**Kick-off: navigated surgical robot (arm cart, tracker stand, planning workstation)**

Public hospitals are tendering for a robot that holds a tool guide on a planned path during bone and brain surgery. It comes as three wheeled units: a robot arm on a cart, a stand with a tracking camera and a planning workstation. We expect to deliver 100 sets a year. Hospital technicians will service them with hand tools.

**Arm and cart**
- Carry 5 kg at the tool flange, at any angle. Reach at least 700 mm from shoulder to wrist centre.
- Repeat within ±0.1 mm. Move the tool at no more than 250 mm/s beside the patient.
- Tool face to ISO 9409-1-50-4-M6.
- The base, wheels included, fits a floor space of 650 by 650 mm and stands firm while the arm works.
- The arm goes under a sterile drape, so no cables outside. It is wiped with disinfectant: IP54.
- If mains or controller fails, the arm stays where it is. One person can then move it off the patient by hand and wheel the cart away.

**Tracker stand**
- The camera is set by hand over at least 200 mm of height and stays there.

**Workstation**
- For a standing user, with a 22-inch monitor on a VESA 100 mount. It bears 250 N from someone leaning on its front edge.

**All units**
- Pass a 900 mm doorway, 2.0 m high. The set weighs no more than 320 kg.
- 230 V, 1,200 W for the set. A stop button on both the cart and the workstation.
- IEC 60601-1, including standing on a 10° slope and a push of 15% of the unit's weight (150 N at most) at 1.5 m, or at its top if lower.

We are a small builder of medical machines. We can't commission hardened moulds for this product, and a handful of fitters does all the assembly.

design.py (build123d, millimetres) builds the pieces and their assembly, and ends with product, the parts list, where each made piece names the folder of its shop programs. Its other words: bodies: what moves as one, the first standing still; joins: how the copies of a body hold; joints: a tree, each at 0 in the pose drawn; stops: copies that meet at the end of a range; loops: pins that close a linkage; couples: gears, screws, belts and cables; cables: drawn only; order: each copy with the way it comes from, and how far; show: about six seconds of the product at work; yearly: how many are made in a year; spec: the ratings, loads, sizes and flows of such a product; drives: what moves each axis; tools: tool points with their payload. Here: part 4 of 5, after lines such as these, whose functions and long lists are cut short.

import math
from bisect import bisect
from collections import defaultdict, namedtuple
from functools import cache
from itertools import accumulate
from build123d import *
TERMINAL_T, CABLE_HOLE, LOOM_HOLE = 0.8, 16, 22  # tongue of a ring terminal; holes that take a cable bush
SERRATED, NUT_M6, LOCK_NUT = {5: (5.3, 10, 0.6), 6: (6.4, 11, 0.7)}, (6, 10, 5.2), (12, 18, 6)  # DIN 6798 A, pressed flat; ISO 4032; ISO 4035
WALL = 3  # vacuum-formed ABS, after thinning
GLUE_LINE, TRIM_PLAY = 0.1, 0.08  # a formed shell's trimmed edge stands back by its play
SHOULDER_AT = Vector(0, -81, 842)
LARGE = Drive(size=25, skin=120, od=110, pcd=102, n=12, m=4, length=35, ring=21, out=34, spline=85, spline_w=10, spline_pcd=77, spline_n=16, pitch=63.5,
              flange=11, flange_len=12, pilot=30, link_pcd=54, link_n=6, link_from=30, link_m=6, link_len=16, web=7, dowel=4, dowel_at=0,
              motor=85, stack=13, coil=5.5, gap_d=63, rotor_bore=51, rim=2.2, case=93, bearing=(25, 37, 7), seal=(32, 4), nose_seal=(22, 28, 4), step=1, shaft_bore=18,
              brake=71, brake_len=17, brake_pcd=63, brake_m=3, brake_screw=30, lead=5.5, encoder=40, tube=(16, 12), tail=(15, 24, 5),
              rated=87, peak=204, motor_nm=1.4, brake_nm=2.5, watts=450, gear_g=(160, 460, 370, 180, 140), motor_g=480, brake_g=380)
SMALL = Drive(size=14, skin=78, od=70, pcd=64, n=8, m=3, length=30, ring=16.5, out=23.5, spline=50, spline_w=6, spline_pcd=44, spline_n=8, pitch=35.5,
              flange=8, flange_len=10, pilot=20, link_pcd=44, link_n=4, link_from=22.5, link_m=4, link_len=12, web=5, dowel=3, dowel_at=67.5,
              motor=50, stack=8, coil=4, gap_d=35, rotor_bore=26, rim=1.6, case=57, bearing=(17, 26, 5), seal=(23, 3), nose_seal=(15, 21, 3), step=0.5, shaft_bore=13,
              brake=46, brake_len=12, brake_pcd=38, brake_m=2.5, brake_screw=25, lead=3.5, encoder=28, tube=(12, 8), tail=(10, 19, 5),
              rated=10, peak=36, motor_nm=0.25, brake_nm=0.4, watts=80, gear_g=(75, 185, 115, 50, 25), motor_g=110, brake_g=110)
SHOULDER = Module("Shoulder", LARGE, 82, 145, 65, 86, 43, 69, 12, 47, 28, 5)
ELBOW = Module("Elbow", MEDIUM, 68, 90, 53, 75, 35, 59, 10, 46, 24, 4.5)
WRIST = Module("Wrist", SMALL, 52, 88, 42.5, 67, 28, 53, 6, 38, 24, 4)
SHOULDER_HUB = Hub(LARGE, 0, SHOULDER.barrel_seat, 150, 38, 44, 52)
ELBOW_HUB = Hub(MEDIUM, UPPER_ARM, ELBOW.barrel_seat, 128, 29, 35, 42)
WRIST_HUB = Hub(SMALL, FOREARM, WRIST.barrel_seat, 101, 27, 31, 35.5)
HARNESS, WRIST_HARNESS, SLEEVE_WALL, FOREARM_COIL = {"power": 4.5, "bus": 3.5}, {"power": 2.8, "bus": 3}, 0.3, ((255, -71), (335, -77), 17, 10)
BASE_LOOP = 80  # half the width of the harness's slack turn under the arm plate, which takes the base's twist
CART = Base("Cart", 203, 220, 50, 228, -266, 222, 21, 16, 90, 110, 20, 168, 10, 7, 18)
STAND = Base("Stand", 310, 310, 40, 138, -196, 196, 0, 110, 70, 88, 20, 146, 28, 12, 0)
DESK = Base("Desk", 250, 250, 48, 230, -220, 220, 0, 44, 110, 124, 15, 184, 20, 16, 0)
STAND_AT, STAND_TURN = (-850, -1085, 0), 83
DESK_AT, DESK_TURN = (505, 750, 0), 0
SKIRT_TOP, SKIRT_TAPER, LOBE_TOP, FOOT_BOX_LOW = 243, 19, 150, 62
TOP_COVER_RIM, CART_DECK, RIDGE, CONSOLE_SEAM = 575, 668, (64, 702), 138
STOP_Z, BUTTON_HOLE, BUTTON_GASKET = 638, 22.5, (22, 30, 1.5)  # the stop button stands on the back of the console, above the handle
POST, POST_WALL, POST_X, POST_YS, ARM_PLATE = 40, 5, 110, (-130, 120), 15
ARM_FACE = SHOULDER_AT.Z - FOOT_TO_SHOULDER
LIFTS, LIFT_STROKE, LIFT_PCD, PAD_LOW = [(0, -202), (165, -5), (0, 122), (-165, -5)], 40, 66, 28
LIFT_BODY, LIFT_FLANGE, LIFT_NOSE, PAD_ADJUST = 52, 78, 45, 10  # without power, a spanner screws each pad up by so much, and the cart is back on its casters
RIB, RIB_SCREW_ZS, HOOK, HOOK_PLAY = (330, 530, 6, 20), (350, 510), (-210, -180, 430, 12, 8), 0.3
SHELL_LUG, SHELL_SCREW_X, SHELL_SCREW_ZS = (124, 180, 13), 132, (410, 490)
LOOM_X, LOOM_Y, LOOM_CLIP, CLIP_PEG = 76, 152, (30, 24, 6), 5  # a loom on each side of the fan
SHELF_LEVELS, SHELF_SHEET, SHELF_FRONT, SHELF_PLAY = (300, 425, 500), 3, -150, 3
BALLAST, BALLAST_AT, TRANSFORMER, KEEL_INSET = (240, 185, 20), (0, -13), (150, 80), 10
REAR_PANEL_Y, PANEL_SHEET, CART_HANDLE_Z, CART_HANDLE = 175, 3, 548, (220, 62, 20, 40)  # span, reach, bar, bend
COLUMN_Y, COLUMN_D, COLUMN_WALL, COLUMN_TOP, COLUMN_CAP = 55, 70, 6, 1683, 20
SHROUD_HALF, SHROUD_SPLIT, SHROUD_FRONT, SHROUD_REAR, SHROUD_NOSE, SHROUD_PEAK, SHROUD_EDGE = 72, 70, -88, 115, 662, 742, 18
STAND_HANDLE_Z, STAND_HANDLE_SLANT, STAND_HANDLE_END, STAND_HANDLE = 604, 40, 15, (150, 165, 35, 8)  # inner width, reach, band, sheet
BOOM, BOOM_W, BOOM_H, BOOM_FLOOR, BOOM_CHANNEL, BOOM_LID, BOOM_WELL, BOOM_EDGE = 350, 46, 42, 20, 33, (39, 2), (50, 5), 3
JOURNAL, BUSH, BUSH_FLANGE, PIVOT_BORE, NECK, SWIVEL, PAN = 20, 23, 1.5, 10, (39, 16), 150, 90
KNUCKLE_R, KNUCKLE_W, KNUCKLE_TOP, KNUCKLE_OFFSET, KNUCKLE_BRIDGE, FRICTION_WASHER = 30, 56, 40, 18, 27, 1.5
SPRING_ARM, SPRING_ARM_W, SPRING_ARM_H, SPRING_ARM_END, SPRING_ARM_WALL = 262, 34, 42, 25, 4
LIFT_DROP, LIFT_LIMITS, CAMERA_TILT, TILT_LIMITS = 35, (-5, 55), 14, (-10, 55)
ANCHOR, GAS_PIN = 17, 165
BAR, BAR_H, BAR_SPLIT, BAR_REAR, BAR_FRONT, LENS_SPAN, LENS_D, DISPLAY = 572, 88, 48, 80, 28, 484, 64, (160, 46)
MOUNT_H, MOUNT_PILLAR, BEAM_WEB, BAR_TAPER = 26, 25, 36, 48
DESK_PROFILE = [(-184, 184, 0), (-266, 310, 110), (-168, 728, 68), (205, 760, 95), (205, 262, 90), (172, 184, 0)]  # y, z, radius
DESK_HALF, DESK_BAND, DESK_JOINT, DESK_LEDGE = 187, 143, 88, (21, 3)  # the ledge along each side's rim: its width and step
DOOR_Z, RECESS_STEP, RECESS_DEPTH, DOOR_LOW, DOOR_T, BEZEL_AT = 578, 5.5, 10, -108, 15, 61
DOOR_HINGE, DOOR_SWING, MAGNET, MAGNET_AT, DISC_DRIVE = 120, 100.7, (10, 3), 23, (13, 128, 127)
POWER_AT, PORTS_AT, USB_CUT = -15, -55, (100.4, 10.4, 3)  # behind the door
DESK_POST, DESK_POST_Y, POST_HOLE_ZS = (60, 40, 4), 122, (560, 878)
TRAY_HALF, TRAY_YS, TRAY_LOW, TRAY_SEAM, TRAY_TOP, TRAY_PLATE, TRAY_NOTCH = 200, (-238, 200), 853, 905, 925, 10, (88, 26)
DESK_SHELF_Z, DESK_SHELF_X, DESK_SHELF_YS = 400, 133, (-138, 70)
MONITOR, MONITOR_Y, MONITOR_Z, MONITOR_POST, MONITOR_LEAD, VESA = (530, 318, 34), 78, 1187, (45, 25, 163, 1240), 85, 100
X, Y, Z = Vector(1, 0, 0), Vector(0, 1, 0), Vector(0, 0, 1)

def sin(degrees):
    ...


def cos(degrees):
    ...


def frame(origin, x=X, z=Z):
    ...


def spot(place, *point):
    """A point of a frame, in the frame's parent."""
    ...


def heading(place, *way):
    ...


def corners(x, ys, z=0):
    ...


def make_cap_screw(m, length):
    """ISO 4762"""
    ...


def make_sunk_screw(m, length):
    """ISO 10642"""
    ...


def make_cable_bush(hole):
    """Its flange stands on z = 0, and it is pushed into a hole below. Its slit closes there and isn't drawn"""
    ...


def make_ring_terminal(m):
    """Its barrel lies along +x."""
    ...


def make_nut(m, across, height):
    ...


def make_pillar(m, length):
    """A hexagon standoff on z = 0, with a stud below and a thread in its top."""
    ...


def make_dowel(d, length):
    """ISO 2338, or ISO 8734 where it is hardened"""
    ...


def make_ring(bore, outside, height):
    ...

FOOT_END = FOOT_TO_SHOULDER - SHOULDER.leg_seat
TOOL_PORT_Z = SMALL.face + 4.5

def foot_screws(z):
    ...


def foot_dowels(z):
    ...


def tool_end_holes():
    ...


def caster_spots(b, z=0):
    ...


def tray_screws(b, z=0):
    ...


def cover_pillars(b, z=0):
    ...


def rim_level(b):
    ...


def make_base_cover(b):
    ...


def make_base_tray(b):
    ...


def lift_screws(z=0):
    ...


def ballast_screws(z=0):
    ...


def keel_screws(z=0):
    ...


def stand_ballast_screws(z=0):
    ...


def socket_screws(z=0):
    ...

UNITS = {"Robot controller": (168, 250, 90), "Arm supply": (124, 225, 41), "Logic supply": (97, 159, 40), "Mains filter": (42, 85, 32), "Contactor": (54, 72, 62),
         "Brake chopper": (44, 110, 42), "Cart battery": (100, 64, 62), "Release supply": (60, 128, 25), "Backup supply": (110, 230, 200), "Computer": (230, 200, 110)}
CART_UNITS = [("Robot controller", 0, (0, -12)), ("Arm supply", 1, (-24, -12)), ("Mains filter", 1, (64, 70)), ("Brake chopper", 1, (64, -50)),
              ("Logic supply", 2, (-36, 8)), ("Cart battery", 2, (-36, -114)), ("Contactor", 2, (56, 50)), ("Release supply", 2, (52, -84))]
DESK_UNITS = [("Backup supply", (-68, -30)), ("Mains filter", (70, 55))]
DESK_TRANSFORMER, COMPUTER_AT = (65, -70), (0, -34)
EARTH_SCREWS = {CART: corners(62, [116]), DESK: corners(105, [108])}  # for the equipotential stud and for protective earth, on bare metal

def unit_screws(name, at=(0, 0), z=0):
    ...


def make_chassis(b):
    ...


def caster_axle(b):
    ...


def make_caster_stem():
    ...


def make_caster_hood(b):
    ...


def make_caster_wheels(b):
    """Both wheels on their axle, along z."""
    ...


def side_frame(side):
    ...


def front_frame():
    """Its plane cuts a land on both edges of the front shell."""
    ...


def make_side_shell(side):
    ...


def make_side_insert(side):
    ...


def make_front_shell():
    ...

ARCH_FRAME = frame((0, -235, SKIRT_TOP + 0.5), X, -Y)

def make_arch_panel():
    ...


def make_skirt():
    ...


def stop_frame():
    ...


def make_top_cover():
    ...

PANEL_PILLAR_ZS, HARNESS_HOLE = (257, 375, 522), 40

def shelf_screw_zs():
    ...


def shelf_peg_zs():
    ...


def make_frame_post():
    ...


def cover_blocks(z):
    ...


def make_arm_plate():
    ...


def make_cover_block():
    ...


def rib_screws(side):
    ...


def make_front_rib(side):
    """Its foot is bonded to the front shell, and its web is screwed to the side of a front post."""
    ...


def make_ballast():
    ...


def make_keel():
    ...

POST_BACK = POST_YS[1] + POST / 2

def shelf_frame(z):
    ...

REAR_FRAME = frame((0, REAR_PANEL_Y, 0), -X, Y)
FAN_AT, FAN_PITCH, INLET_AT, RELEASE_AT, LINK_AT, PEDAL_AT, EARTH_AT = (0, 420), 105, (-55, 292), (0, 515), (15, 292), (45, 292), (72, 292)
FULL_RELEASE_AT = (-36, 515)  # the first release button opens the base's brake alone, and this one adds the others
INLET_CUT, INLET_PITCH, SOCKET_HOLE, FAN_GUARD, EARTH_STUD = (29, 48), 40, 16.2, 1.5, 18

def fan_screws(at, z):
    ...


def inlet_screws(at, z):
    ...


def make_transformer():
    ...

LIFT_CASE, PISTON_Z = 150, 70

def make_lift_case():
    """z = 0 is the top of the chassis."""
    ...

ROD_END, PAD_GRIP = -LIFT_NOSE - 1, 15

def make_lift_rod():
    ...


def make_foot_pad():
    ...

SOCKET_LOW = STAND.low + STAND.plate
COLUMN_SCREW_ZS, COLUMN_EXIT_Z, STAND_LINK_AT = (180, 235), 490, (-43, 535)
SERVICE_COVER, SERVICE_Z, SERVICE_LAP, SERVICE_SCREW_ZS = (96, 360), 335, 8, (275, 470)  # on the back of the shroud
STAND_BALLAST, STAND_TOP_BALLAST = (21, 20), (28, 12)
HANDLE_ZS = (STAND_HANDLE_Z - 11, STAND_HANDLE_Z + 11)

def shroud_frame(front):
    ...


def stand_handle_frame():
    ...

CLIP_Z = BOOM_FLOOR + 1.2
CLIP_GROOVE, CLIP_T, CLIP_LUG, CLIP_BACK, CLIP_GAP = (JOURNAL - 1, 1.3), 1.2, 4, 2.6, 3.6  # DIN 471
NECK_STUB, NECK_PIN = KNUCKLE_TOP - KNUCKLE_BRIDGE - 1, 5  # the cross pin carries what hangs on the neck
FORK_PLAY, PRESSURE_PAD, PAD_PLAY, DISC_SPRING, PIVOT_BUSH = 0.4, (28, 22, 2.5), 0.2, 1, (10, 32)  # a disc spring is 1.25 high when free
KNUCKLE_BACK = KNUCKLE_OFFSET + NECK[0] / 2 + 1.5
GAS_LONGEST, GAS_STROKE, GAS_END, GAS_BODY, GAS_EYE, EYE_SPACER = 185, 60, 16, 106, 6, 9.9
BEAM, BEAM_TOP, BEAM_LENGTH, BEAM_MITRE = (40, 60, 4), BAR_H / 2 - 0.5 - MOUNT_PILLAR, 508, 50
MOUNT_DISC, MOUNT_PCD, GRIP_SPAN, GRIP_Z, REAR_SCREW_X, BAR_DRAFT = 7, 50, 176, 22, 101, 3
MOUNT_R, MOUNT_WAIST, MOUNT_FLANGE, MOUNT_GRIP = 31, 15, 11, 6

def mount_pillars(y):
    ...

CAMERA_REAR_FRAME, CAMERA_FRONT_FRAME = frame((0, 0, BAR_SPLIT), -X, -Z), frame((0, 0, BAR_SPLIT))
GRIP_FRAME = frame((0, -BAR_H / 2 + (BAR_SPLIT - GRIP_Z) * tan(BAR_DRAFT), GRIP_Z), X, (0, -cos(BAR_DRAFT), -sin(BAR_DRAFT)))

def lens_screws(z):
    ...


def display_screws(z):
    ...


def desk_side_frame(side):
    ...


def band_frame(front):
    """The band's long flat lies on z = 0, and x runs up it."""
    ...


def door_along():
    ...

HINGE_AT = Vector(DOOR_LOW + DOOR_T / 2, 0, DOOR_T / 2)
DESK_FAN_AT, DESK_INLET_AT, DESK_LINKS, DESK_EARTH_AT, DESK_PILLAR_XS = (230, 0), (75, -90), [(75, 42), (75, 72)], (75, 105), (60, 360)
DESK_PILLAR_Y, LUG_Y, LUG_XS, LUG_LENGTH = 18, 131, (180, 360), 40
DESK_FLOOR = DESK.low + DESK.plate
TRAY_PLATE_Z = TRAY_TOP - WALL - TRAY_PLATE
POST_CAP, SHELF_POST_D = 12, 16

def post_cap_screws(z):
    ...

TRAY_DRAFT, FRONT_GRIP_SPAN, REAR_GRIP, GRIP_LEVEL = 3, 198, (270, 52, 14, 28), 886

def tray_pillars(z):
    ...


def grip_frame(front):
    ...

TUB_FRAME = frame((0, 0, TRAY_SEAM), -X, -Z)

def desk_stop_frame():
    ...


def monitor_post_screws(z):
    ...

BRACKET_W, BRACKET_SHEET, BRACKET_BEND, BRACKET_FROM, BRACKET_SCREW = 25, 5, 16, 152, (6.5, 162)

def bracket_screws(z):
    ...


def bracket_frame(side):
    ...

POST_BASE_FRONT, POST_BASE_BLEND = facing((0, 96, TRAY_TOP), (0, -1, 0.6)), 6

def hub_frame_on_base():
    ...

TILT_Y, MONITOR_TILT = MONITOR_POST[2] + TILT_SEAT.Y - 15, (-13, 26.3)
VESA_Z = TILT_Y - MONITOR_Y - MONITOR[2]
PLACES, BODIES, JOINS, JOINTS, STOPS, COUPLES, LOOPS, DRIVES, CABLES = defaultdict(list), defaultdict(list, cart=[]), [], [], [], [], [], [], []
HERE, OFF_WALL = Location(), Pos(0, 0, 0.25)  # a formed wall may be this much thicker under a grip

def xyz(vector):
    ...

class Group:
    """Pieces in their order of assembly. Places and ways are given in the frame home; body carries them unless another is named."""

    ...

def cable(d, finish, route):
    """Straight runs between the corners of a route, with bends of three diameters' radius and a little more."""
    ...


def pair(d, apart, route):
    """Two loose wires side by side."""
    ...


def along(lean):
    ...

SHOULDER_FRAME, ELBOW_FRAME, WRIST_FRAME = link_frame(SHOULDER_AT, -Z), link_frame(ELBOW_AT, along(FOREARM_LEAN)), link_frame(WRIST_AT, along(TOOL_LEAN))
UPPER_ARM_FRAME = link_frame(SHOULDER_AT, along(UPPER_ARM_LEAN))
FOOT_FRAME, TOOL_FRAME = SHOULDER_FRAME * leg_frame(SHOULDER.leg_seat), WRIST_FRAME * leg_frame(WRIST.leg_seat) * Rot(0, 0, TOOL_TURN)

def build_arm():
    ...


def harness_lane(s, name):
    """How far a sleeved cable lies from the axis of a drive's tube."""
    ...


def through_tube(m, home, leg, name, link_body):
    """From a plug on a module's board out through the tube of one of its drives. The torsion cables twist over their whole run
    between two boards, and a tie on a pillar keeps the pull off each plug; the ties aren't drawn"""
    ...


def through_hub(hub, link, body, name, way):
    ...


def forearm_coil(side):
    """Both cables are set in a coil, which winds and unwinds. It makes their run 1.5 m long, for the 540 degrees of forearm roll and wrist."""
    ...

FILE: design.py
def arm_harness(name, finish, source):
    d, side, thin = HARNESS[name], harness_lane(LARGE, name), harness_lane(SMALL, name)
    cable(d, finish, through_tube(SHOULDER, SHOULDER_FRAME, True, name, "cart") + [("cart", spot(FOOT_FRAME, 0, side, FOOT_END + 36 + side))] + source)
    cable(d, finish, through_tube(SHOULDER, SHOULDER_FRAME, False, name, "upper arm") + through_hub(SHOULDER_HUB, UPPER_ARM_FRAME, "upper arm", name, 1)
          + [("upper arm", spot(UPPER_ARM_FRAME, 240, -112, side))] + (through_tube(ELBOW, ELBOW_FRAME, False, name, "upper arm") + through_hub(ELBOW_HUB, UPPER_ARM_FRAME, "upper arm", name, -1))[::-1])
    run = [(146, 0, thin), (205, -48, thin), (236, -80, thin), *forearm_coil(thin)]
    cable(WRIST_HARNESS[name], finish, through_tube(ELBOW, ELBOW_FRAME, True, name, "forearm") + [("forearm", spot(ELBOW_FRAME, p)) for p in run]
          + (through_tube(WRIST, WRIST_FRAME, False, name, "forearm") + through_hub(WRIST_HUB, ELBOW_FRAME, "forearm", name, -1))[::-1])


def tool_leads():
    for name, port, turn in zip(("power", "bus"), tool_end_holes()[1][::2], (-45, 45)):
        out = -port.way
        lane = out.rotate(Axis.Z, turn)
        points = [lane + Z * (SMALL.out - 6), lane + Z * (TOOL_PORT_Z + 1.8), out * 16 + Z * TOOL_PORT_Z, port.at + port.way * 5]
        pair(0.8, heading(WRIST_FRAME, Z), through_tube(WRIST, WRIST_FRAME, True, name, "tool")[:-1] + [("tool", spot(TOOL_FRAME, p)) for p in points])


# ---------------------------------------------------------------- wheeled bases
def close_base(unit, b):
    """The tray and the casters from below, the cover on its pillars from above."""
    floor = b.low + b.plate
    unit.put(f"{b.name} base tray", frame((0, 0, rim_level(b)), -X, -Z), -Z)
    unit.screws(5, 12, tray_screws(b, b.low - WALL), -Z)
    for k, at in enumerate(caster_spots(b, b.low), 1):
        name, place = f"{b.name.lower()} caster {k}", Pos(at) * Rot(0, 0, b.trail_turn)
        axle = place * frame(caster_axle(b), Y, X)
        unit.step([unit.place(f"{b.name} caster stem", place), unit.place(f"{b.name} caster hood", place, name), unit.place(f"{b.name} caster wheels", axle, name + " wheels")], -Z)
        unit.joint(name, unit.body, name, at, Z)  # the pedal's lock is inside the bought caster
        unit.joint(name + " wheels", name, name + " wheels", axle.position, heading(axle, Z))
    unit.pillars(5, b.deck - WALL - floor, cover_pillars(b, floor), Z)
    cover = unit.put(f"{b.name} base cover", Pos(0, 0, rim_level(b)), Z, 900)
    if b is CART:
        unit.put("Skirt", frame((0, 0, SKIRT_TOP), -X, -Z), Z, 600)
    unit.screws(5, 16 if b is CART else 12, cover_pillars(b, b.deck + WALL * (b is CART)), Z)
    return cover


def panel_part(panel, name, place, sheet, nut):
    """A part that goes through a panel from outside, with its nut inside."""
    way = heading(place, Z)
    copy = panel.put(name, place, way)
    panel.put(nut, place * frame((0, 0, -sheet), X, -Z), -way, 50)
    return copy


def fit_fan(panel, place, sheet):
    """Between a grille and a guard, blowing out. place lies on the outside of the panel."""
    way = heading(place, Z)
    panel.put("Fan", place * Pos(0, 0, -sheet - 25), -way)
    panel.put("Fan guard", place * Pos(0, 0, -sheet - 25 - FAN_GUARD), -way)
    panel.screws(4, 35, [spot(place, p) for p in fan_screws((0, 0), 0)], way)
    panel.each("Nut M4", [spot(place, p) for p in fan_screws((0, 0), -sheet - 25 - FAN_GUARD)], -way, 10)


def cable_bush(group, hole, at, way, wall):
    group.each(f"Cable bush {hole}", [at], way, 8, press=wall)


def earth_chassis(unit, b):
    """Each earth lead's terminal lies on a serrated washer, under a screw of its own. Gives the mouths of their barrels, which face the rear."""
    mouths = []
    for at in EARTH_SCREWS[b]:
        seat = frame(at + Z * (b.low + b.plate), Y, Z)
        place = seat * Pos(0, 0, SERRATED[5][2])
        unit.put("Serrated washer M5", seat, Z, 20)
        unit.put("Ring terminal", place, Z, 20)
        unit.screws(5, 12, [spot(place, 0, 0, TERMINAL_T)], Z)
        mouths.append(spot(place, 20, 0, 2.5))
    return mouths


def stud_terminal(place, sheet):
    """The frame of the terminal between an equipotential stud's two nuts. place lies on the outside of the panel, with x pointing down."""
    return place * frame((0, 0, -sheet - SERRATED[6][2] - NUT_M6[2]), X, -Z)


def earth_stud(panel, place, sheet):
    way, inside, lug = heading(place, Z), place * frame((0, 0, -sheet), X, -Z), stud_terminal(place, sheet)
    panel.put("Earth stud", place, way)
    for name, at in (("Serrated washer M6", inside), ("Nut M6", inside * Pos(0, 0, SERRATED[6][2])), ("Ring terminal M6", lug), ("Nut M6", lug * Pos(0, 0, TERMINAL_T))):
        panel.put(name, at, -way, 30)


def terminal(name, at, z, k=0):
    w, d, h = UNITS[name]
    return Vector(at[0] + 9 * k, at[1] + d / 2 - 12, z + 0.85 * h)


def patch(a, b, lane):
    """Out of the back of one unit and into the back of another."""
    return [a, Vector(a.X, lane, a.Z), Vector(b.X, lane, b.Z), b]


# ---------------------------------------------------------------- arm cart
def stop_button(shell, place):
    thick = BUTTON_GASKET[2]
    shell.put("Button gasket", place, heading(place, Z))
    panel_part(shell, "Stop button", place * Pos(0, 0, thick), thick + WALL + GLUE_LINE, "Panel nut M22")


def cart_top():
    hood = Group("top cover", HERE, "cart")
    top = hood.put("Top cover", Pos(0, 0, TOP_COVER_RIM))
    hood.each("Cover block", cover_blocks(ARM_FACE), -Z, 120, facing=Z, glue=top)
    stop_button(hood, stop_frame())
    return hood


def close_cart(cart):
    """The shells go on last. With the rear panel off, the sides lift off their hooks and the front unscrews, which lays all four feet open."""
    front = cart.aside("front")
    shell = front.put("Front shell", front_frame())
    front.put("Arch panel", ARCH_FRAME, Y, glue=shell)
    for name in ("Right", "Left"):
        front.put(f"{name} front rib", way=Y, glue=shell)
    cart.take(front, -Y)
    for side, name in ((1, "Right"), (-1, "Left")):
        cart.screws(5, 12, rib_screws(side), X * side)
        wall = cart.aside(name.lower())
        shell = wall.put(f"{name} side shell", side_frame(side))
        wall.put(f"{name} side insert", side_frame(side), X * -side, glue=shell)
        wall.put(f"{name} shell hook", way=X * -side, glue=shell)
        block = wall.aside("lug")
        lug = block.put(f"{name} shell lug", glue=shell)
        block.each("Insert M4", [(side * SHELL_SCREW_X, REAR_PANEL_Y, z) for z in SHELL_SCREW_ZS], Y, press=lug)
        wall.take(block, X * -side)
        cart.hang(wall, Z * (HOOK[4] + 1), X * side * 200)


CART_STUD = frame((*EARTH_AT, PANEL_SHEET), -Y, Z)


def cart_rear():
    rear, t = Group("rear panel", REAR_FRAME, "cart"), PANEL_SHEET
    rear.put("Rear panel")
    rear.put("Cart handle", Pos(0, CART_HANDLE_Z, t), Z)
    rear.screws(6, 12, corners(CART_HANDLE[0] / 2, [CART_HANDLE_Z]), -Z)
    fit_fan(rear, Pos(*FAN_AT, t), t)
    rear.put("Mains inlet", Pos(*INLET_AT, t), Z)
    rear.screws(3, 6, inlet_screws(INLET_AT, t + 3), Z)
    for name, at, nut in (("Release button", RELEASE_AT, "Panel nut M22"), ("Release button", FULL_RELEASE_AT, "Panel nut M22"), ("Panel socket", LINK_AT, "Panel nut M16"), ("Pedal socket", PEDAL_AT, "Panel nut M16")):
        panel_part(rear, name, Pos(*at, t), t, nut)
    earth_stud(rear, CART_STUD, t)
    return rear


def loom(a, b, x):
    """From one unit to another by a place in a loom beside the fan."""
    return [a, Vector(x, LOOM_Y, a.Z), Vector(x, LOOM_Y, b.Z), b]


def cart_wiring(cart, frame_earths):
    lane, inboard, coil = POST_BACK + SHELF_SHEET + 3.5, POST_YS[1] + 4, Vector(*BALLAST_AT, CART.low + CART.plate + 3 * BALLAST[2] + 45)
    units = {name: (at, SHELF_LEVELS[level]) for name, level, at in CART_UNITS}
    end = lambda name, k=0: terminal(name, *units[name], k)
    pole, signal = (lambda k: end("Contactor", 0.9 * k) - Z * 5), (lambda k: end("Contactor", 0.9 * k) + Z * 5)
    panel = lambda at, z: spot(REAR_FRAME, *at, z)
    tap = lambda angle: coil + Vector(cos(angle), sin(angle), 0) * (TRANSFORMER[0] / 2)
    first, second, third, fourth = (LOOM_X + 6.2 * k for k in (-1.5, -0.5, 0.5, 1.5))
    under_fan, over_fan = FAN_AT[1] - 80, FAN_AT[1] + 60

    inlet = panel(INLET_AT, -15) + Z * (INLET_CUT[1] - 1) / 2
    cable(6, "black", cart.route(inlet, inlet + Z * 10, (first, LOOM_Y, under_fan + 10), *loom(inlet, end("Mains filter", -1), first)[2:]))
    for a, b, x, d, finish in ((end("Mains filter", 1), tap(58), second, 5, "black"), (end("Arm supply", -4), tap(125), -first, 5, "black"), (end("Logic supply", -4), tap(140), -second, 5, "black"),
                               (end("Arm supply", 4), pole(0), first, 5, "red"), (pole(1), end("Brake chopper", 0.5), second, 5, "red"),
                               (end("Cart battery", -3), end("Robot controller", -8), -third, 4, "red"), (end("Robot controller", 7.5), pole(2), fourth, 5, "blue")):
        cable(d, finish, cart.route(*loom(a, b, x)))
    for a, b in ((end("Logic supply", -2), end("Cart battery", 0)), (end("Cart battery", 4), pole(-1))):
        cable(4, "red", cart.route(*patch(a, b, inboard)))
    feed, output, gap, release = end("Release supply", -1.3), end("Release supply", -2), 23, panel(RELEASE_AT, PANEL_SHEET - 26)
    cable(3, "red", cart.route(feed, feed + Y * 18, *patch(Vector(gap, feed.Y + 40, feed.Z), pole(-2), inboard - 20)))
    cable(3, "blue", cart.route(output, output + Y * 18, (gap - 6, output.Y + 40, output.Z), (gap - 6, inboard - 28, output.Z), release - X * 6 - Y * 40, release - X * 6))

    stop, link = spot(stop_frame(), 0, 0, -42), panel(LINK_AT, -7) + Z * 8
    cable(3, "yellow", cart.route(stop, (0, 96, stop.Z), (45, 96, ARM_FACE + 8), (45, 96, ARM_FACE - 36), (signal(0).X, 96, signal(0).Z), signal(0)))
    cable(3, "yellow", cart.route(link, (link.X, link.Y, under_fan), (-fourth, LOOM_Y + 9, under_fan), (-fourth, LOOM_Y + 9, signal(-1).Z + 8), (signal(-1).X, inboard + 10, signal(-1).Z), signal(-1)))
    cable(3, "yellow", cart.route(release, (release.X + 10, inboard - 10, release.Z), (gap, inboard - 10, signal(-2).Z), signal(-2) + Y * 20, signal(-2)))
    one, other = (panel(at, PANEL_SHEET - 26) + Z * 7 for at in (RELEASE_AT, FULL_RELEASE_AT))
    cable(3, "yellow", cart.route(one, one - Y * 18, other - Y * 18, other))
    fan, logic = panel((FAN_AT[0] + 25, over_fan), -12), end("Logic supply", 2)
    pair(1.2, X, cart.route(fan, (fan.X, fan.Y, logic.Z), logic))

    drop = lambda port: [(port.X, inboard, under_fan), (port.X, inboard, port.Z), port]
    for at, k in ((LINK_AT, -1), (PEDAL_AT, -4)):
        socket_ = panel(at, -13) + Z * 8
        cable(4, "grey", cart.route(socket_, socket_ + Z * 20, *drop(end("Robot controller", k))))
    for n, ((x, y), out, by, k) in enumerate(zip(LIFTS, (X, -X, X, X), ([(82, -202), (82, 70)], [(82, -5)], [(46, 122)], [(-82, -5)]), (6, 5, 3, -6))):
        port, level = end("Robot controller", k), CART.low + CART.plate + LIFT_CASE - 20 - 4 * n
        cable(3, "black", cart.route(Vector(x, y, level) + out * LIFT_BODY / 2, *((*p, level) for p in by), (port.X, lane, level), (port.X, lane, under_fan - 25), *drop(port)))

    stud, pin = spot(REAR_FRAME * stud_terminal(CART_STUD, PANEL_SHEET), 20, 0, 2.5), panel(INLET_AT, -8) - Z * (INLET_CUT[1] - 1) / 2
    for a, b in zip((stud, pin), frame_earths):
        cable(3, "green", cart.route(a, (a.X, a.Y, SKIRT_TOP - 10), (b.X, lane + 1, CART.deck + 25), (b.X, lane + 1, b.Z), b))
    chopper, bus, level = end("Brake chopper", 1.3), signal(2), ARM_FACE - 36
    slack = lambda z: [Vector(0, SHOULDER_AT.Y, z) + way * BASE_LOOP for way in (Y, Y - X, -X - Y, X - Y)]
    arm_harness("power", "red", cart.route(*slack(level - 4), (third, LOOM_Y, level - 4), (third, LOOM_Y, chopper.Z), chopper))
    arm_harness("bus", "green", cart.route(*slack(level + 4), (bus.X, inboard - 24, level + 4), (bus.X, inboard - 24, bus.Z), bus))
    tool_leads()


def build_cart():
    cart, floor = Group("arm cart", HERE, "cart"), CART.low + CART.plate
    chassis = cart.put("Cart chassis", Pos(0, 0, CART.low))
    posts = cart.step([cart.place("Frame post", Pos(at), weld=chassis) for at in corners(POST_X, POST_YS, floor)], Z)
    top = cart.put("Arm plate", Pos(0, 0, ARM_FACE - ARM_PLATE), Z, weld=posts)
    centre = Y * SHOULDER_AT.Y
    cart.each("Dowel 6x20", [p + centre for p in foot_dowels(ARM_FACE - 12)], Z, press=top)
    cable_bush(cart, HARNESS_HOLE, centre + Z * (ARM_FACE - ARM_PLATE), -Z, top)
    for side, post in zip((-1, 1), posts):
        cart.each("Dowel 6x20", [(side * (POST_X - POST / 2 + POST_WALL), POST_YS[0], z) for z in shelf_peg_zs()], X * -side, 20, press=post)
    for k in (1, 2):
        cart.put("Keel", Pos(0, 0, CART.low - k * BALLAST[2]), -Z)
    cart.each("Countersunk screw M8x50", keel_screws(CART.low - 2 * BALLAST[2]), -Z, 52)
    frame_earths = earth_chassis(cart, CART)
    for k in range(3):
        cart.put("Ballast", Pos(0, 0, floor + k * BALLAST[2]), X, 400)
    stack = floor + 3 * BALLAST[2]
    cart.screws(10, 70, ballast_screws(stack)[1:], Z)
    cart.put("Isolation transformer", Pos(*BALLAST_AT, stack), -Y, 350)
    cart.screws(10, 150, ballast_screws(stack + TRANSFORMER[1])[:1], Z)
    for k, at in enumerate(LIFTS, 1):
        name, place = f"foot {k}", Pos(*at, floor)
        lift = cart.step([cart.place("Lift case", place), cart.place("Lift rod", place, name)], Z)
        cart.joint(name, "cart", name, place.position, -Z, "slide", range=[0, LIFT_STROKE])
        STOPS.extend({"joint": name, "at": end, "between": lift} for end in (0, LIFT_STROKE))
        DRIVES.append({"joint": name, "by": lift, "rated": 1000, "peak": 1000, "speed": 10})
        cart.reached(6, 20, lift_screws(floor + 8)[3 * k - 3:3 * k], Z, Z * (LIFT_CASE + 20), Vector(at[0], at[1] + 5).normalized() * 300)
    close_base(cart, CART)
    for k, at in enumerate(LIFTS, 1):
        pad = cart.aside(f"pad {k}", f"foot {k}")
        pad.put("Foot pad", Pos(*at, floor))
        pad.put("Lock nut M12", Pos(*at, floor + ROD_END - LOCK_NUT[2]), Z, 30)
        cart.take(pad, -Z)
    cart.take(cart_top(), Z)
    for at in cover_blocks(ARM_FACE - ARM_PLATE):
        cart.reached(5, 25, [at], -Z, Z * -80, Vector(at.X, at.Y - centre.Y).normalized() * 300)
    cart.take(build_arm(), Z)
    cart.reached(8, 30, [p + centre for p in foot_screws(ARM_FACE - ARM_PLATE)], -Z, Z * -80, Y * -400)
    for level, (z, screw_z) in enumerate(zip(SHELF_LEVELS, shelf_screw_zs())):
        shelf = cart.aside(f"shelf {level + 1}")
        sheet = shelf.put("Shelf", shelf_frame(z))
        for name, _, at in (unit for unit in CART_UNITS if unit[1] == level):
            shelf.put(name, Pos(*at, z), Z)
            shelf.screws(4, 10, unit_screws(name, at, z - SHELF_SHEET), -Z)
        if level:
            shelf.step([shelf.place("Loom clip", frame(at, X, Y), press=sheet) for at in corners(LOOM_X, [POST_BACK + SHELF_SHEET], screw_z)], Y, 20)
        cart.take(shelf, Y, 400)
        cart.screws(5, 12, corners(POST_X, [POST_BACK + SHELF_SHEET], screw_z), Y)
    close_cart(cart)
    spots = [Vector(p.X, 0, p.Y) for p in corners(POST_X, PANEL_PILLAR_ZS)]
    cart.pillars(5, int(REAR_PANEL_Y - POST_BACK), [p + Y * POST_BACK for p in spots], Y)
    cart.take(cart_rear(), Y)
    cart.screws(5, 12, [p + Y * (REAR_PANEL_Y + PANEL_SHEET) for p in spots], Y)
    cart.screws(4, 10, [spot(REAR_FRAME, p) for p in corners(SHELL_SCREW_X, SHELL_SCREW_ZS, PANEL_SHEET)], Y)
    cart_wiring(cart, frame_earths)
    return cart


# ---------------------------------------------------------------- tracker stand
STAND_FRAME = Pos(STAND_AT) * Rot(0, 0, STAND_TURN)
BOOM_FRAME = frame((0, COLUMN_Y, COLUMN_TOP + COLUMN_CAP + BUSH_FLANGE), -Y, Z)
NECK_DROP = KNUCKLE_TOP + NECK[1] + BUSH_FLANGE
LIFT_FRAME = frame(spot(BOOM_FRAME, BOOM + KNUCKLE_OFFSET, 0, -NECK_DROP), Y, X)
SPRING_ARM_FRAME = frame(LIFT_FRAME.position, along(-90 - LIFT_DROP), -X)
HEAD_FRAME = frame(spot(SPRING_ARM_FRAME, SPRING_ARM, 0, 0), along(-90 - CAMERA_TILT), X)
PAN_FRAME = HEAD_FRAME * frame((KNUCKLE_OFFSET, NECK_DROP, 0), X, Y)
CAMERA_FRAME = PAN_FRAME * frame((0, 0, MOUNT_H + BEAM_TOP + MOUNT_PILLAR), -Y, X)


def swivel(group, name, place, journal_, holder, on, moves, travel):
    """The spring washer and the circlip that close a swivel. journal_ and holder: the body and the copy that has the lug, and the groove."""
    way = heading(place, Z)
    washer = group.put("Swivel spring washer", place * Pos(0, 0, BOOM_FLOOR), way, 60, holder[0])
    clip = group.put("Circlip", place * Pos(0, 0, CLIP_Z + CLIP_GROOVE[1] - CLIP_T), way, 60, journal_[0], snap=journal_[1])  # opened with pliers
    group.joint(name, on, moves, place.position, way, range=[-travel, travel], holds_by=[washer, clip])
    STOPS.extend({"joint": name, "at": end, "between": [journal_[1], holder[1]]} for end in (-travel, travel))


def pin_neck(group, place, knuckle, body):
    group.each(f"Hardened dowel {NECK_PIN}x16", [spot(place, KNUCKLE_BACK - 16, KNUCKLE_TOP - NECK_STUB / 2, 0)], heading(place, X), 20, body, press=knuckle)


def pivot(group, name, place, body, on, moves, arm, limits, gas_eye_):
    """A knuckle on the spring arm. Two disc springs under the screw press the pad, the arm and its bonded washers against the far cheek with 1 kN, for 6 N m of friction."""
    way, half = heading(place, Z), SPRING_ARM_W / 2
    inside, springs = half - SPRING_ARM_WALL, half + FRICTION_WASHER + PRESSURE_PAD[2]
    group.put("Pivot spacer", place * Pos(0, 0, -inside), heading(SPRING_ARM_FRAME, Y), 60, "spring arm")
    group.put("Pivot bush", place * Pos(0, 0, -PIVOT_BUSH[1] / 2), way, 60, "spring arm", press=arm)
    washers = [group.put("Friction washer", place * Pos(0, 0, z), way * (1 if z > 0 else -1), 20, "spring arm", glue=arm) for z in (half, -half - FRICTION_WASHER)]
    knuckle = group.put("Knuckle", place, heading(place, Y), body=body)
    pad = group.put("Pressure pad", place * Pos(0, 0, half + FRICTION_WASHER), way, 20, body)
    for at in (Pos(0, 0, springs), frame((0, 0, springs + 2 * DISC_SPRING), X, -Z)):
        group.put("Disc spring", place * at, way, 20, body)
    group.put("Pivot screw", place * Pos(0, 0, springs + 2 * DISC_SPRING), way, body=body)
    if gas_eye_:
        group.each("Eye spacer", [spot(place, 0, -ANCHOR, z) for z in (inside - EYE_SPACER, -inside)], heading(place, -Y), body=body, facing=way)
    pin = group.each("Hardened dowel 6x55", [spot(place, 0, -ANCHOR, -27.5)], way, 80, body, press=knuckle)[0]
    for side in (-1, 1):
        group.each("Knuckle cap", [spot(place, 0, 0, side * KNUCKLE_W / 2)], way * side, body=body, glue=knuckle)
    group.joint(name, on, moves, place.position, X, range=limits, holds_by=[washers[0], pad])
    STOPS.extend({"joint": name, "at": end, "between": [pin, arm]} for end in limits)
    return knuckle


def build_camera(stand):
    camera = Group("camera", stand.home * CAMERA_FRAME, "camera")
    rear = camera.put("Camera rear shell", CAMERA_REAR_FRAME)
    grip = camera.aside("grip")
    handle = grip.put("Camera grip", GRIP_FRAME * OFF_WALL)
    down = heading(GRIP_FRAME, Z)
    grip.each("Insert M4", [spot(GRIP_FRAME * OFF_WALL, p) for p in corners(GRIP_SPAN / 2, [0])], -down, press=handle)
    camera.take(grip, down)
    camera.screws(4, 10, [spot(GRIP_FRAME, p) for p in corners(GRIP_SPAN / 2, [0], -WALL)], -down)
    optics = camera.aside("optics")
    carrier, web, back = optics.put("Camera beam"), BEAM_WEB - BEAM[2], BAR_SPLIT - BAR_REAR
    cable_bush(optics, CABLE_HOLE, (0, BEAM_TOP, 0), Y, carrier)
    optics.step([optics.place("Lens module", Pos(side * LENS_SPAN / 2, 0, BEAM_WEB)) for side in (-1, 1)] + [optics.place("Display module", Pos(0, 0, BEAM_WEB))], Z)
    optics.each("Cap screw M3x10", lens_screws(web) + display_screws(web), -Z, BEAM[1] + 10)
    camera.each("Shell spacer", corners(REAR_SCREW_X, [0], back + WALL), Z, 90, glue=rear)
    camera.take(optics, Z)
    face = camera.aside("face")
    front = face.put("Camera front shell", CAMERA_FRONT_FRAME)
    face.each("Camera post", corners(REAR_SCREW_X, [0], BEAM_WEB), -Z, facing=Z, glue=front)
    camera.take(face, Z)
    camera.screws(5, 80, corners(REAR_SCREW_X, [0], back), -Z)
    camera.pillars(4, MOUNT_PILLAR, mount_pillars(BEAM_TOP), Y)

    head, down = Group("pan head", stand.home, "head"), heading(PAN_FRAME, Z)
    neck = head.put("Neck", PAN_FRAME)
    seat = head.aside("mount", "camera")
    mount = seat.put("Camera mount", PAN_FRAME)
    seat.put("Swivel bush", PAN_FRAME, -down, press=mount)
    head.take(seat, down)
    swivel(head, "camera pan", PAN_FRAME, ("head", neck), ("camera", mount), "head", "camera", PAN)
    camera.take(head, Y)
    camera.screws(4, 12, mount_pillars(BEAM_TOP + MOUNT_PILLAR + MOUNT_GRIP), Y)
    return camera, neck


def build_spring_arm(stand):
    group, out = stand.aside("spring arm", "spring arm"), heading(SPRING_ARM_FRAME, -Y)
    arm = group.put("Spring arm", SPRING_ARM_FRAME)
    anchor, pin = spot(LIFT_FRAME, 0, -ANCHOR, 0), spot(SPRING_ARM_FRAME, GAS_PIN, 0, 0)
    way = (pin - anchor).normalized()
    strut = group.step([group.place("Gas spring cylinder", frame(anchor, way, X), "gas cylinder"), group.place("Gas spring rod", frame(pin, -way, X), "gas rod")], out)
    group.each("Eye spacer", [pin + X * x for x in (SPRING_ARM_W / 2 - SPRING_ARM_WALL - EYE_SPACER, SPRING_ARM_WALL - SPRING_ARM_W / 2)], out, facing=X)
    group.each("Dowel 6x32", [pin - X * 16], X, press=arm)
    upper = pivot(group, "camera lift", LIFT_FRAME, "knuckle", "knuckle", "spring arm", arm, [limit - LIFT_DROP for limit in LIFT_LIMITS], True)
    lower = pivot(group, "camera tilt", HEAD_FRAME, "head", "spring arm", "head", arm, [LIFT_DROP - CAMERA_TILT - limit for limit in TILT_LIMITS[::-1]], False)
    spare = GAS_LONGEST - (pin - anchor).length
    group.joint("gas eye", "knuckle", "gas cylinder", anchor, X)
    group.joint("gas spring", "gas cylinder", "gas rod", anchor, way, "slide", range=[round(spare - GAS_STROKE, 2), round(spare, 2)])
    LOOPS.append({"between": ["gas rod", "spring arm"], "at": xyz(spot(group.home, pin)), "axis": xyz(heading(group.home, X))})
    return group, upper, lower


def stand_cable(stand):
    socket_ = spot(shroud_frame(False), *STAND_LINK_AT, SHROUD_REAR - SHROUD_SPLIT - 22)
    front, top = COLUMN_Y - COLUMN_D / 2 - 28, CLIP_Z + 15.5
    on = lambda place, body, *points: stand.route(*(spot(place, p) for p in points), body=body)
    route = (stand.route(socket_, (socket_.X, front, socket_.Z), (0, front, COLUMN_EXIT_Z), (0, COLUMN_Y, COLUMN_EXIT_Z)) + on(BOOM_FRAME, "stand", (0, 0, -20))
             + on(BOOM_FRAME, "boom", (0, 0, top), (BOOM, 0, top)) + on(LIFT_FRAME, "knuckle", (KNUCKLE_OFFSET, NECK_DROP, 0), (KNUCKLE_OFFSET, 11, 0))
             + on(SPRING_ARM_FRAME, "spring arm", (6, 11, 0), (SPRING_ARM - 25, 11, 0)) + on(HEAD_FRAME, "head", (-4, -10, 0), (KNUCKLE_OFFSET, -10, 0), (KNUCKLE_OFFSET, NECK_DROP, 0))
             + on(CAMERA_FRAME, "camera", (0, -4, 0), (0, -4, BEAM_WEB)))
    cable(4, "blue", route)
    for side in (-1, 1):
        cable(3, "black", on(CAMERA_FRAME, "camera", (side * DISPLAY[0] / 2, 11, BEAM_WEB + 10), (side * (LENS_SPAN / 2 - 14), 11, BEAM_WEB + 10)))

def build_stand():
    stand = Group("tracker stand", STAND_FRAME, "stand")
    stand.put("Stand chassis", Pos(0, 0, STAND.low))
    foot = Pos(0, COLUMN_Y, SOCKET_LOW)
    stand.put("Column socket", foot, Z)
    stand.screws(8, 25, socket_screws(SOCKET_LOW + 12), Z)
    stand.put("Stand ballast", Pos(0, 0, SOCKET_LOW), Z, 200)
    stand.put("Stand top ballast", Pos(0, 0, SOCKET_LOW + STAND_BALLAST[1]), Z, 200)
    stand.each("Countersunk screw M8x50", stand_ballast_screws(SOCKET_LOW + STAND_BALLAST[1] + STAND_TOP_BALLAST[1]), Z, 52)
    cover = close_base(stand, STAND)
    column = stand.put("Column", foot, Z, 200)
    stand.screws(6, 16, [(0, COLUMN_Y + COLUMN_D / 2 + 8.2, z) for z in COLUMN_SCREW_ZS], Y)
    stand.pillars(5, SHROUD_REAR - COLUMN_Y - COLUMN_D // 2, [(0, COLUMN_Y + COLUMN_D / 2, z) for z in SERVICE_SCREW_ZS], Y)
    cable_bush(stand, CABLE_HOLE, (0, COLUMN_Y - COLUMN_D / 2, COLUMN_EXIT_Z), -Y, column)

    front = stand.put("Front shroud", shroud_frame(True), -Y, 250, glue=cover)
    back = stand.aside("shroud")
    rear = back.put("Rear shroud", shroud_frame(False), glue=[cover, front])
    panel_part(back, "Tracker socket", shroud_frame(False) * Pos(*STAND_LINK_AT, SHROUD_REAR - SHROUD_SPLIT), WALL, "Panel nut M16")
    stand.take(back, Y)
    stand.put("Service cover", shroud_frame(False) * Pos(0, 0, SHROUD_REAR - SHROUD_SPLIT), Y)
    stand.screws(5, 12, [(0, SHROUD_REAR + WALL, z) for z in SERVICE_SCREW_ZS], Y)
    stand.put("Collar apron", way=-Y, glue=front)
    stand.put("Collar saddle", way=Z, travel=1100, glue=[front, rear])
    inner, _, _, sheet = STAND_HANDLE
    for side in (-1, 1):
        stand.step([stand.place("Handle spacer", frame((side * inner / 2, COLUMN_Y, z), Y, X * -side)) for z in HANDLE_ZS], X * side, 60)
    stand.put("Stand handle", stand_handle_frame(), Y, 250)
    for side in (-1, 1):
        stand.screws(6, 55, [(side * (inner / 2 + sheet), COLUMN_Y, z) for z in HANDLE_ZS], X * side)

    cap = stand.put("Column cap", BOOM_FRAME, Z, glue=column)
    reach, tip = stand.aside("boom", "boom"), BOOM_FRAME * Pos(BOOM, 0, 0)
    boom = reach.put("Boom", BOOM_FRAME)
    reach.step([reach.place("Swivel bush", place, press=boom) for place in (BOOM_FRAME, tip)], -Z)
    stand.take(reach, Z)
    swivel(stand, "boom swivel", BOOM_FRAME, ("stand", cap), ("boom", boom), "stand", "boom", SWIVEL)
    arm, upper, lower = build_spring_arm(stand)
    neck = arm.put("Neck", tip, Z, body="knuckle", press=upper)
    pin_neck(arm, LIFT_FRAME, upper, "knuckle")
    camera, stem = build_camera(stand)
    JOINS.append([stem, lower, "press"])
    arm.take(camera, heading(PAN_FRAME, Z))
    pin_neck(arm, HEAD_FRAME, lower, "head")
    stand.take(arm, -Z)
    swivel(stand, "elbow swivel", tip, ("knuckle", neck), ("boom", boom), "boom", "knuckle", SWIVEL)
    stand.put("Boom lid", BOOM_FRAME * Pos(0, 0, BOOM_H - BOOM_LID[1]), Z, body="boom", glue=boom)  # on adhesive tape, so that it peels off for the cable
    stand_cable(stand)
    return stand


# ---------------------------------------------------------------- workstation
DESK_FRAME = Pos(DESK_AT) * Rot(0, 0, DESK_TURN)
TILT_FRAME = frame((0, TILT_Y, MONITOR_Z), X, -Y)
DOOR_FRAME = band_frame(True) * frame((door_along(), 0, RECESS_DEPTH), X, -Z)
DESK_STUD = frame((*DESK_EARTH_AT, 0), -X, -Z)


def desk_housing(desk):
    """It stands on the base cover and is screwed to the rear band. With that off, it slides forward off the frame and all the units."""
    housing, band = desk.aside("housing"), band_frame(True)
    front, inward = housing.put("Front band", band), heading(band, Z)
    recess = housing.put("Door recess", band * Pos(0, 0, WALL), inward, glue=front)
    bezel = housing.put("Drive bezel", DOOR_FRAME, -inward, glue=recess)
    housing.put("Disc drive", DOOR_FRAME * Pos(BEZEL_AT, 0, 0), inward, glue=bezel)
    housing.put("Magnet", DOOR_FRAME * Pos(MAGNET_AT, 0, -WALL - MAGNET[1]), inward, 20, glue=recess)
    housing.put("USB strip", DOOR_FRAME * frame((PORTS_AT, 0, 0), Y, Z), -inward, glue=recess)
    panel_part(housing, "Power button", DOOR_FRAME * Pos(POWER_AT, 0, 0), WALL + GLUE_LINE, "Panel nut M22")
    flap = Group("workstation door", desk.home * DOOR_FRAME, "door")
    door = flap.put("Door")
    flap.put("Magnet", Pos(MAGNET_AT, 0, 0.2), -Z, glue=door)
    hinge = flap.put("Door hinge", way=-Z, body="desk", glue=recess)
    for side in (-1, 1):
        flap.each("Dowel 3x30", [HINGE_AT + Y * side * (DOOR_HINGE / 2 - 9)], Y * side, glue=door)
    flap.joint("door", "desk", "door", HINGE_AT, -Y, range=[0, DOOR_SWING], holds_by="hand")
    STOPS.extend({"joint": "door", "at": end, "between": [door, other]} for end, other in ((0, recess), (DOOR_SWING, hinge)))
    housing.take(flap, -inward)
    for side, name in ((1, "Right"), (-1, "Left")):
        wall = housing.aside(name.lower())
        shell = wall.put(f"{name} desk side", desk_side_frame(side), glue=front)
        wall.put(f"{name} desk panel", frame((side * (DESK_HALF - WALL), 0, 0), Y * -side, X * -side), X * -side, glue=shell)
        for k, x in enumerate(LUG_XS, 1):
            block, place = wall.aside(f"lug {k}"), frame((side * LUG_Y, DESK_PROFILE[4][0] - WALL, DESK_PROFILE[4][1] + x), X * side, Y)
            lug = block.put("Housing lug", place, glue=shell)
            block.put("Insert M4", place, Y, press=lug)
            wall.take(block, X * -side)
        housing.take(wall, X * side)
    return housing


def desk_rear(desk):
    rear = Group("rear band", desk.home * band_frame(False), "desk")
    rear.put("Rear band")
    rear.put("Mains inlet", frame((*DESK_INLET_AT, 0), Y, -Z), -Z)
    spots = [Vector(DESK_INLET_AT[0], DESK_INLET_AT[1] + side * INLET_PITCH / 2, 0) for side in (-1, 1)]
    rear.screws(3, 10, [p - Z * 3 for p in spots], -Z)
    rear.each("Nut M3", [p + Z * WALL for p in spots], Z, 10)
    fit_fan(rear, frame((*DESK_FAN_AT, 0), X, -Z), WALL)
    for name, at in zip(("Panel socket", "Tracker socket"), DESK_LINKS):
        panel_part(rear, name, frame((*at, 0), X, -Z), WALL, "Panel nut M16")
    earth_stud(rear, DESK_STUD, WALL)
    return rear


def desk_tub(desk):
    tray = desk.aside("tub")
    tub = tray.put("Tray tub", TUB_FRAME)
    tray.put("Tray neck", way=-Z, glue=tub)
    stop_button(tray, desk_stop_frame())
    place, grip = grip_frame(True), tray.aside("grip")
    way = heading(place, Z)
    handle = grip.put("Front grip", place * OFF_WALL)
    grip.each("Insert M4", [spot(place * OFF_WALL, p) for p in corners(FRONT_GRIP_SPAN / 2, [0])], -way, press=handle)
    tray.take(grip, way)
    tray.screws(4, 10, [spot(place, p) for p in corners(FRONT_GRIP_SPAN / 2, [0], -WALL)], -way)
    place = grip_frame(False)
    tray.put("Rear grip", place * OFF_WALL, heading(place, Z))
    tray.step([tray.place("Grip bracket", bracket_frame(side)) for side in (-1, 1)], heading(place, -Z), 20)
    way = heading(place, -Z)
    tray.reached(6, 16, [spot(place, p) for p in corners(REAR_GRIP[0] / 2, [0], -WALL - TRIM_PLAY - BRACKET_SHEET)], way, way * 80, Z * 80)
    return tray


def desk_wiring(desk, frame_earths):
    units = {name: (at, DESK_FLOOR) for name, at in DESK_UNITS} | {"Computer": (COMPUTER_AT, DESK_SHELF_Z + PANEL_SHEET)}
    end = lambda name, k=0: terminal(name, *units[name], k)
    rear = lambda at, z: spot(band_frame(False), *at, z)
    coil = lambda angle: Vector(*DESK_TRANSFORMER, DESK_FLOOR + TRANSFORMER[1]) + Vector(cos(angle), sin(angle), 0) * 38
    inlet, mains, clean = rear(DESK_INLET_AT, 28), end("Mains filter", 1), end("Mains filter", -1)
    cable(6, "black", desk.route(*patch(inlet, mains, 125)))
    cable(5, "black", desk.route(clean, (clean.X - 8, 118, clean.Z), (clean.X - 8, 118, 260), coil(90) + Z * 44, coil(90)))
    feed = end("Backup supply", 3)
    cable(5, "black", desk.route(coil(150), coil(150) + Z * 60, (8, 60, 280), (0, 94, feed.Z), (feed.X, 94, feed.Z), feed))
    cable(5, "black", desk.route(*patch(end("Backup supply", -3), end("Computer", -10), 110)))
    for at, k in zip(DESK_LINKS, (-5, -7)):
        cable(4, "blue", desk.route(*patch(rear(at, 22), end("Computer", k), 125)))
    port, fan = end("Computer", 9), rear((DESK_FAN_AT[0], -60), 15)
    pair(1.2, Z, desk.route((fan.X, fan.Y, port.Z), (port.X, fan.Y, port.Z), port))
    stud, pin = spot(band_frame(False) * stud_terminal(DESK_STUD, WALL), 20, 0, 2.5), rear(DESK_INLET_AT, 12) - Z * (INLET_CUT[1] - 1) / 2
    for a, b in zip((stud, pin), frame_earths):
        cable(3, "green", desk.route(a, a - Z * 20, (b.X, b.Y + 11, a.Z - 70), (b.X, b.Y + 11, b.Z), b))
    button, ports, remote, port = spot(DOOR_FRAME, POWER_AT, 0, -26), spot(DOOR_FRAME, PORTS_AT, 0, -10), end("Backup supply", -1), end("Computer", 6)
    cable(3, "grey", desk.route(button, *patch(Vector(remote.X, button.Y + 80, button.Z), remote, 98)))
    cable(3, "grey", desk.route(ports, *patch(Vector(port.X, ports.Y + 60, ports.Z + 5), port, 84)))
    cable(3, "grey", desk.route(*patch(end("Backup supply", -5), end("Computer", -11.5), 98)))
    face, top, post = DESK_POST_Y - DESK_POST[1] / 2, MONITOR_Z - MONITOR_LEAD, MONITOR_POST[2]
    for k, d, finish in ((-0.3, 4, "black"), (0.3, 4, "grey"), (1, 3, "grey")):
        a = end("Computer", k)
        up = [a, (a.X, face - 24, a.Z), (0.6 * a.X, face - 24, POST_HOLE_ZS[0]), (0.6 * a.X, DESK_POST_Y, POST_HOLE_ZS[0])]
        to_monitor = [(a.X, DESK_POST_Y, POST_HOLE_ZS[1]), (a.X, post, POST_HOLE_ZS[1]), (a.X, post, top), (a.X, MONITOR_Y + MONITOR[2], top)]
        to_hub = [(0, DESK_POST_Y + 4, TRAY_PLATE_Z - 40), (0, DESK_POST_Y, TRAY_TOP + 4), spot(hub_frame_on_base(), 0, 0, -10)]
        cable(d, finish, desk.route(*up, *(to_monitor if k < 1 else to_hub)))
    stop, link, hole = spot(desk_stop_frame(), 0, 0, -42), rear(DESK_LINKS[0], 22) + Z * 5, POST_HOLE_ZS[0] + 5
    cable(3, "yellow", desk.route(stop, (-60, stop.Y, stop.Z), (-60, post, stop.Z), (-3, post, POST_HOLE_ZS[1] - 5), (-3, DESK_POST_Y + 2, POST_HOLE_ZS[1] - 5),
                                  (-3, DESK_POST_Y + 2, hole), (-3, face - 16, hole), (-48, face - 16, hole), (-48, 140, link.Z), link))
    drive, port = spot(DOOR_FRAME, BEZEL_AT, 0, -DISC_DRIVE[2]), end("Computer", 4)
    cable(3, "grey", desk.route(drive, drive + Y * 30, (port.X, 84, drive.Z), (port.X, 84, port.Z), port))


def build_desk():
    desk = Group("workstation", DESK_FRAME, "desk")
    chassis = desk.put("Desk chassis", Pos(0, 0, DESK.low))
    post = desk.put("Desk post", Pos(0, DESK_POST_Y, DESK_FLOOR), Z, weld=chassis)
    desk.put("Post cap", Pos(0, DESK_POST_Y, TRAY_PLATE_Z - POST_CAP), Z, weld=post)
    for side, z in zip((-1, 1), POST_HOLE_ZS):
        cable_bush(desk, LOOM_HOLE, (0, DESK_POST_Y + side * DESK_POST[1] / 2, z), Y * side, post)
    frame_earths = earth_chassis(desk, DESK)
    close_base(desk, DESK)
    for name, at in DESK_UNITS:
        desk.put(name, Pos(*at, DESK_FLOOR), Z)
        desk.screws(4, 20, unit_screws(name, at, DESK.low), -Z)
    desk.put("Isolation transformer", Pos(*DESK_TRANSFORMER, DESK_FLOOR), Z)
    desk.screws(10, 90, [(*DESK_TRANSFORMER, DESK_FLOOR + TRANSFORMER[1])], Z)
    desk.each("Shelf post", corners(DESK_SHELF_X, DESK_SHELF_YS, DESK_FLOOR), Z, 100)
    desk.screws(6, 25, corners(DESK_SHELF_X, DESK_SHELF_YS, DESK.low), -Z)
    shelf = desk.aside("shelf")
    shelf.put("Desk shelf", Pos(0, 0, DESK_SHELF_Z))
    shelf.put("Computer", Pos(*COMPUTER_AT, DESK_SHELF_Z + PANEL_SHEET), Z)
    shelf.screws(4, 10, unit_screws("Computer", COMPUTER_AT, DESK_SHELF_Z), -Z)
    desk.take(shelf, Z)
    desk.screws(6, 16, corners(DESK_SHELF_X, DESK_SHELF_YS, DESK_SHELF_Z + PANEL_SHEET), Z)
    desk.take(desk_housing(desk), -Y, 500)
    back, skin = DESK_POST_Y + DESK_POST[1] / 2, DESK_PROFILE[4][0]
    levels = [DESK_PROFILE[4][1] + x for x in DESK_PILLAR_XS]
    desk.pillars(5, int(skin - WALL - back), [(side * DESK_PILLAR_Y, back, z) for z in levels for side in (-1, 1)], Y)
    desk.take(desk_rear(desk), Y)
    desk.screws(5, 12, [(side * DESK_PILLAR_Y, skin, z) for z in levels for side in (-1, 1)], Y)
    desk.screws(4, 10, [(side * LUG_Y, skin, DESK_PROFILE[4][1] + x) for x in LUG_XS for side in (-1, 1)], Y)

    desk.take(desk_tub(desk), Z, 300)
    top, seat = desk.aside("top"), TRAY_PLATE_Z + TRAY_PLATE
    tray = top.put("Tray plate", Pos(0, 0, TRAY_PLATE_Z))
    top.pillars(5, TRAY_PLATE_Z - TRAY_LOW - WALL, tray_pillars(TRAY_PLATE_Z), -Z)
    mast = top.put("Monitor post", Pos(0, MONITOR_POST[2], seat), Z)
    top.screws(5, 20, [p + Y * MONITOR_POST[2] for p in monitor_post_screws(TRAY_PLATE_Z)], -Z)
    cable_bush(top, CABLE_HOLE, (0, DESK_POST_Y, seat), Z, tray)
    cable_bush(top, LOOM_HOLE, (0, MONITOR_POST[2], TRAY_PLATE_Z), -Z, tray)
    desk.take(top, Z)
    desk.each("Countersunk screw M4x16", bracket_screws(seat), Z, 18)
    desk.screws(8, 25, [p + Y * DESK_POST_Y for p in post_cap_screws(seat)], Z)
    desk.screws(5, 12, tray_pillars(TRAY_LOW), -Z)
    lid = desk.put("Tray lid", Pos(0, 0, TRAY_SEAM), Z, 350, glue=tray)  # lid and post base are on adhesive tape, and peel off for the screws under them
    foot = desk.aside("post base")
    base = foot.put("Post base", glue=lid)
    foot.put("USB strip", hub_frame_on_base(), POST_BASE_FRONT.z_dir, glue=base)
    desk.take(foot, Z, 350)
    cable_bush(desk, LOOM_HOLE, (0, MONITOR_POST[2] - MONITOR_POST[0] / 2, MONITOR_Z - MONITOR_LEAD), -Y, mast)
    plug_ = desk.put("Post plug", Pos(0, MONITOR_POST[2], MONITOR_POST[3]), Z, press=mast)

    mount = desk.step([desk.place("Tilt base", TILT_FRAME), desk.place("Tilt plate", TILT_FRAME, "monitor")], -Y)
    desk.screws(6, 12, [spot(TILT_FRAME, 0, k, -11) for k in (-17, 17)], -Y)
    screen = desk.step([desk.place(name, TILT_FRAME * Pos(0, 0, VESA_Z), "monitor") for name in ("Monitor case", "Monitor glass")], -Y)
    desk.screws(4, 10, [spot(TILT_FRAME, p) for p in corners(VESA / 2, (-VESA / 2, VESA / 2), VESA_Z - 3)], Y, "monitor")
    desk.joint("monitor tilt", "desk", "monitor", TILT_FRAME.position, -X, range=list(MONITOR_TILT), holds_by=mount)
    STOPS.extend({"joint": "monitor tilt", "at": end, "between": two} for end, two in zip(MONITOR_TILT, ([screen[0], mast], [mount[1], plug_])))
    desk_wiring(desk, frame_earths)
    return desk


SYSTEM = build_cart()
for unit_, way_ in ((build_stand(), -Y), (build_desk(), Y)):
    SYSTEM.joint(f"wheel {unit_.body} away", "cart", unit_.body, unit_.home.position, way_, "slide", range=[0, 500], loose=True)  # nothing ties the units together: each rolls anywhere on its own casters
    SYSTEM.take(unit_, way_, 500)

if __name__ == "__main__":
    assembly = Compound(children=[
        *[at * make_chassis(CART) for at in PLACES["Cart chassis"]],  # Cart chassis
        *[at * make_frame_post() for at in PLACES["Frame post"]],  # Frame post
        *[at * make_arm_plate() for at in PLACES["Arm plate"]],  # Arm plate
        *[at * make_dowel(6, 20) for at in PLACES["Dowel 6x20"]],  # Dowel 6x20
        *[at * make_cable_bush(40) for at in PLACES["Cable bush 40"]],  # Cable bush 40
        *[at * make_keel() for at in PLACES["Keel"]],  # Keel
        *[at * make_sunk_screw(8, 50) for at in PLACES["Countersunk screw M8x50"]],  # Countersunk screw M8x50
        *[at * make_ring_terminal(5) for at in PLACES["Ring terminal"]],  # Ring terminal
        *[at * make_ring_terminal(6) for at in PLACES["Ring terminal M6"]],  # Ring terminal M6
        *[at * make_ring(*SERRATED[5]) for at in PLACES["Serrated washer M5"]],  # Serrated washer M5
        *[at * make_ring(*SERRATED[6]) for at in PLACES["Serrated washer M6"]],  # Serrated washer M6
        *[at * make_cap_screw(5, 12) for at in PLACES["Cap screw M5x12"]],  # Cap screw M5x12
        *[at * make_ballast() for at in PLACES["Ballast"]],  # Ballast
        *[at * make_cap_screw(10, 70) for at in PLACES["Cap screw M10x70"]],  # Cap screw M10x70
        *[at * make_transformer() for at in PLACES["Isolation transformer"]],  # Isolation transformer
        *[at * make_cap_screw(10, 150) for at in PLACES["Cap screw M10x150"]],  # Cap screw M10x150
        *[at * make_lift_case() for at in PLACES["Lift case"]],  # Lift case
        *[at * make_lift_rod() for at in PLACES["Lift rod"]],  # Lift rod
        *[at * make_cap_screw(6, 20) for at in PLACES["Cap screw M6x20"]],  # Cap screw M6x20
        *[at * make_base_tray(CART) for at in PLACES["Cart base tray"]],  # Cart base tray
        *[at * make_caster_stem() for at in PLACES["Cart caster stem"]],  # Cart caster stem
        *[at * make_caster_hood(CART) for at in PLACES["Cart caster hood"]],  # Cart caster hood
        *[at * make_caster_wheels(CART) for at in PLACES["Cart caster wheels"]],  # Cart caster wheels
        *[at * make_pillar(5, 35) for at in PLACES["Pillar M5x35"]],  # Pillar M5x35
        *[at * make_base_cover(CART) for at in PLACES["Cart base cover"]],  # Cart base cover
        *[at * make_skirt() for at in PLACES["Skirt"]],  # Skirt
        *[at * make_cap_screw(5, 16) for at in PLACES["Cap screw M5x16"]],  # Cap screw M5x16
        *[at * make_foot_pad() for at in PLACES["Foot pad"]],  # Foot pad
        *[at * make_nut(*LOCK_NUT) for at in PLACES["Lock nut M12"]],  # Lock nut M12
        *[at * make_top_cover() for at in PLACES["Top cover"]],  # Top cover
        *[at * make_cover_block() for at in PLACES["Cover block"]],  # Cover block
        *[at * make_side_shell(1) for at in PLACES["Right side shell"]],  # Right side shell
        *[at * make_side_insert(1) for at in PLACES["Right side insert"]],  # Right side insert
        *[at * make_side_shell(-1) for at in PLACES["Left side shell"]],  # Left side shell
        *[at * make_side_insert(-1) for at in PLACES["Left side insert"]],  # Left side insert
        *[at * make_front_shell() for at in PLACES["Front shell"]],  # Front shell
        *[at * make_arch_panel() for at in PLACES["Arch panel"]],  # Arch panel
        *[at * make_front_rib(1) for at in PLACES["Right front rib"]],  # Right front rib
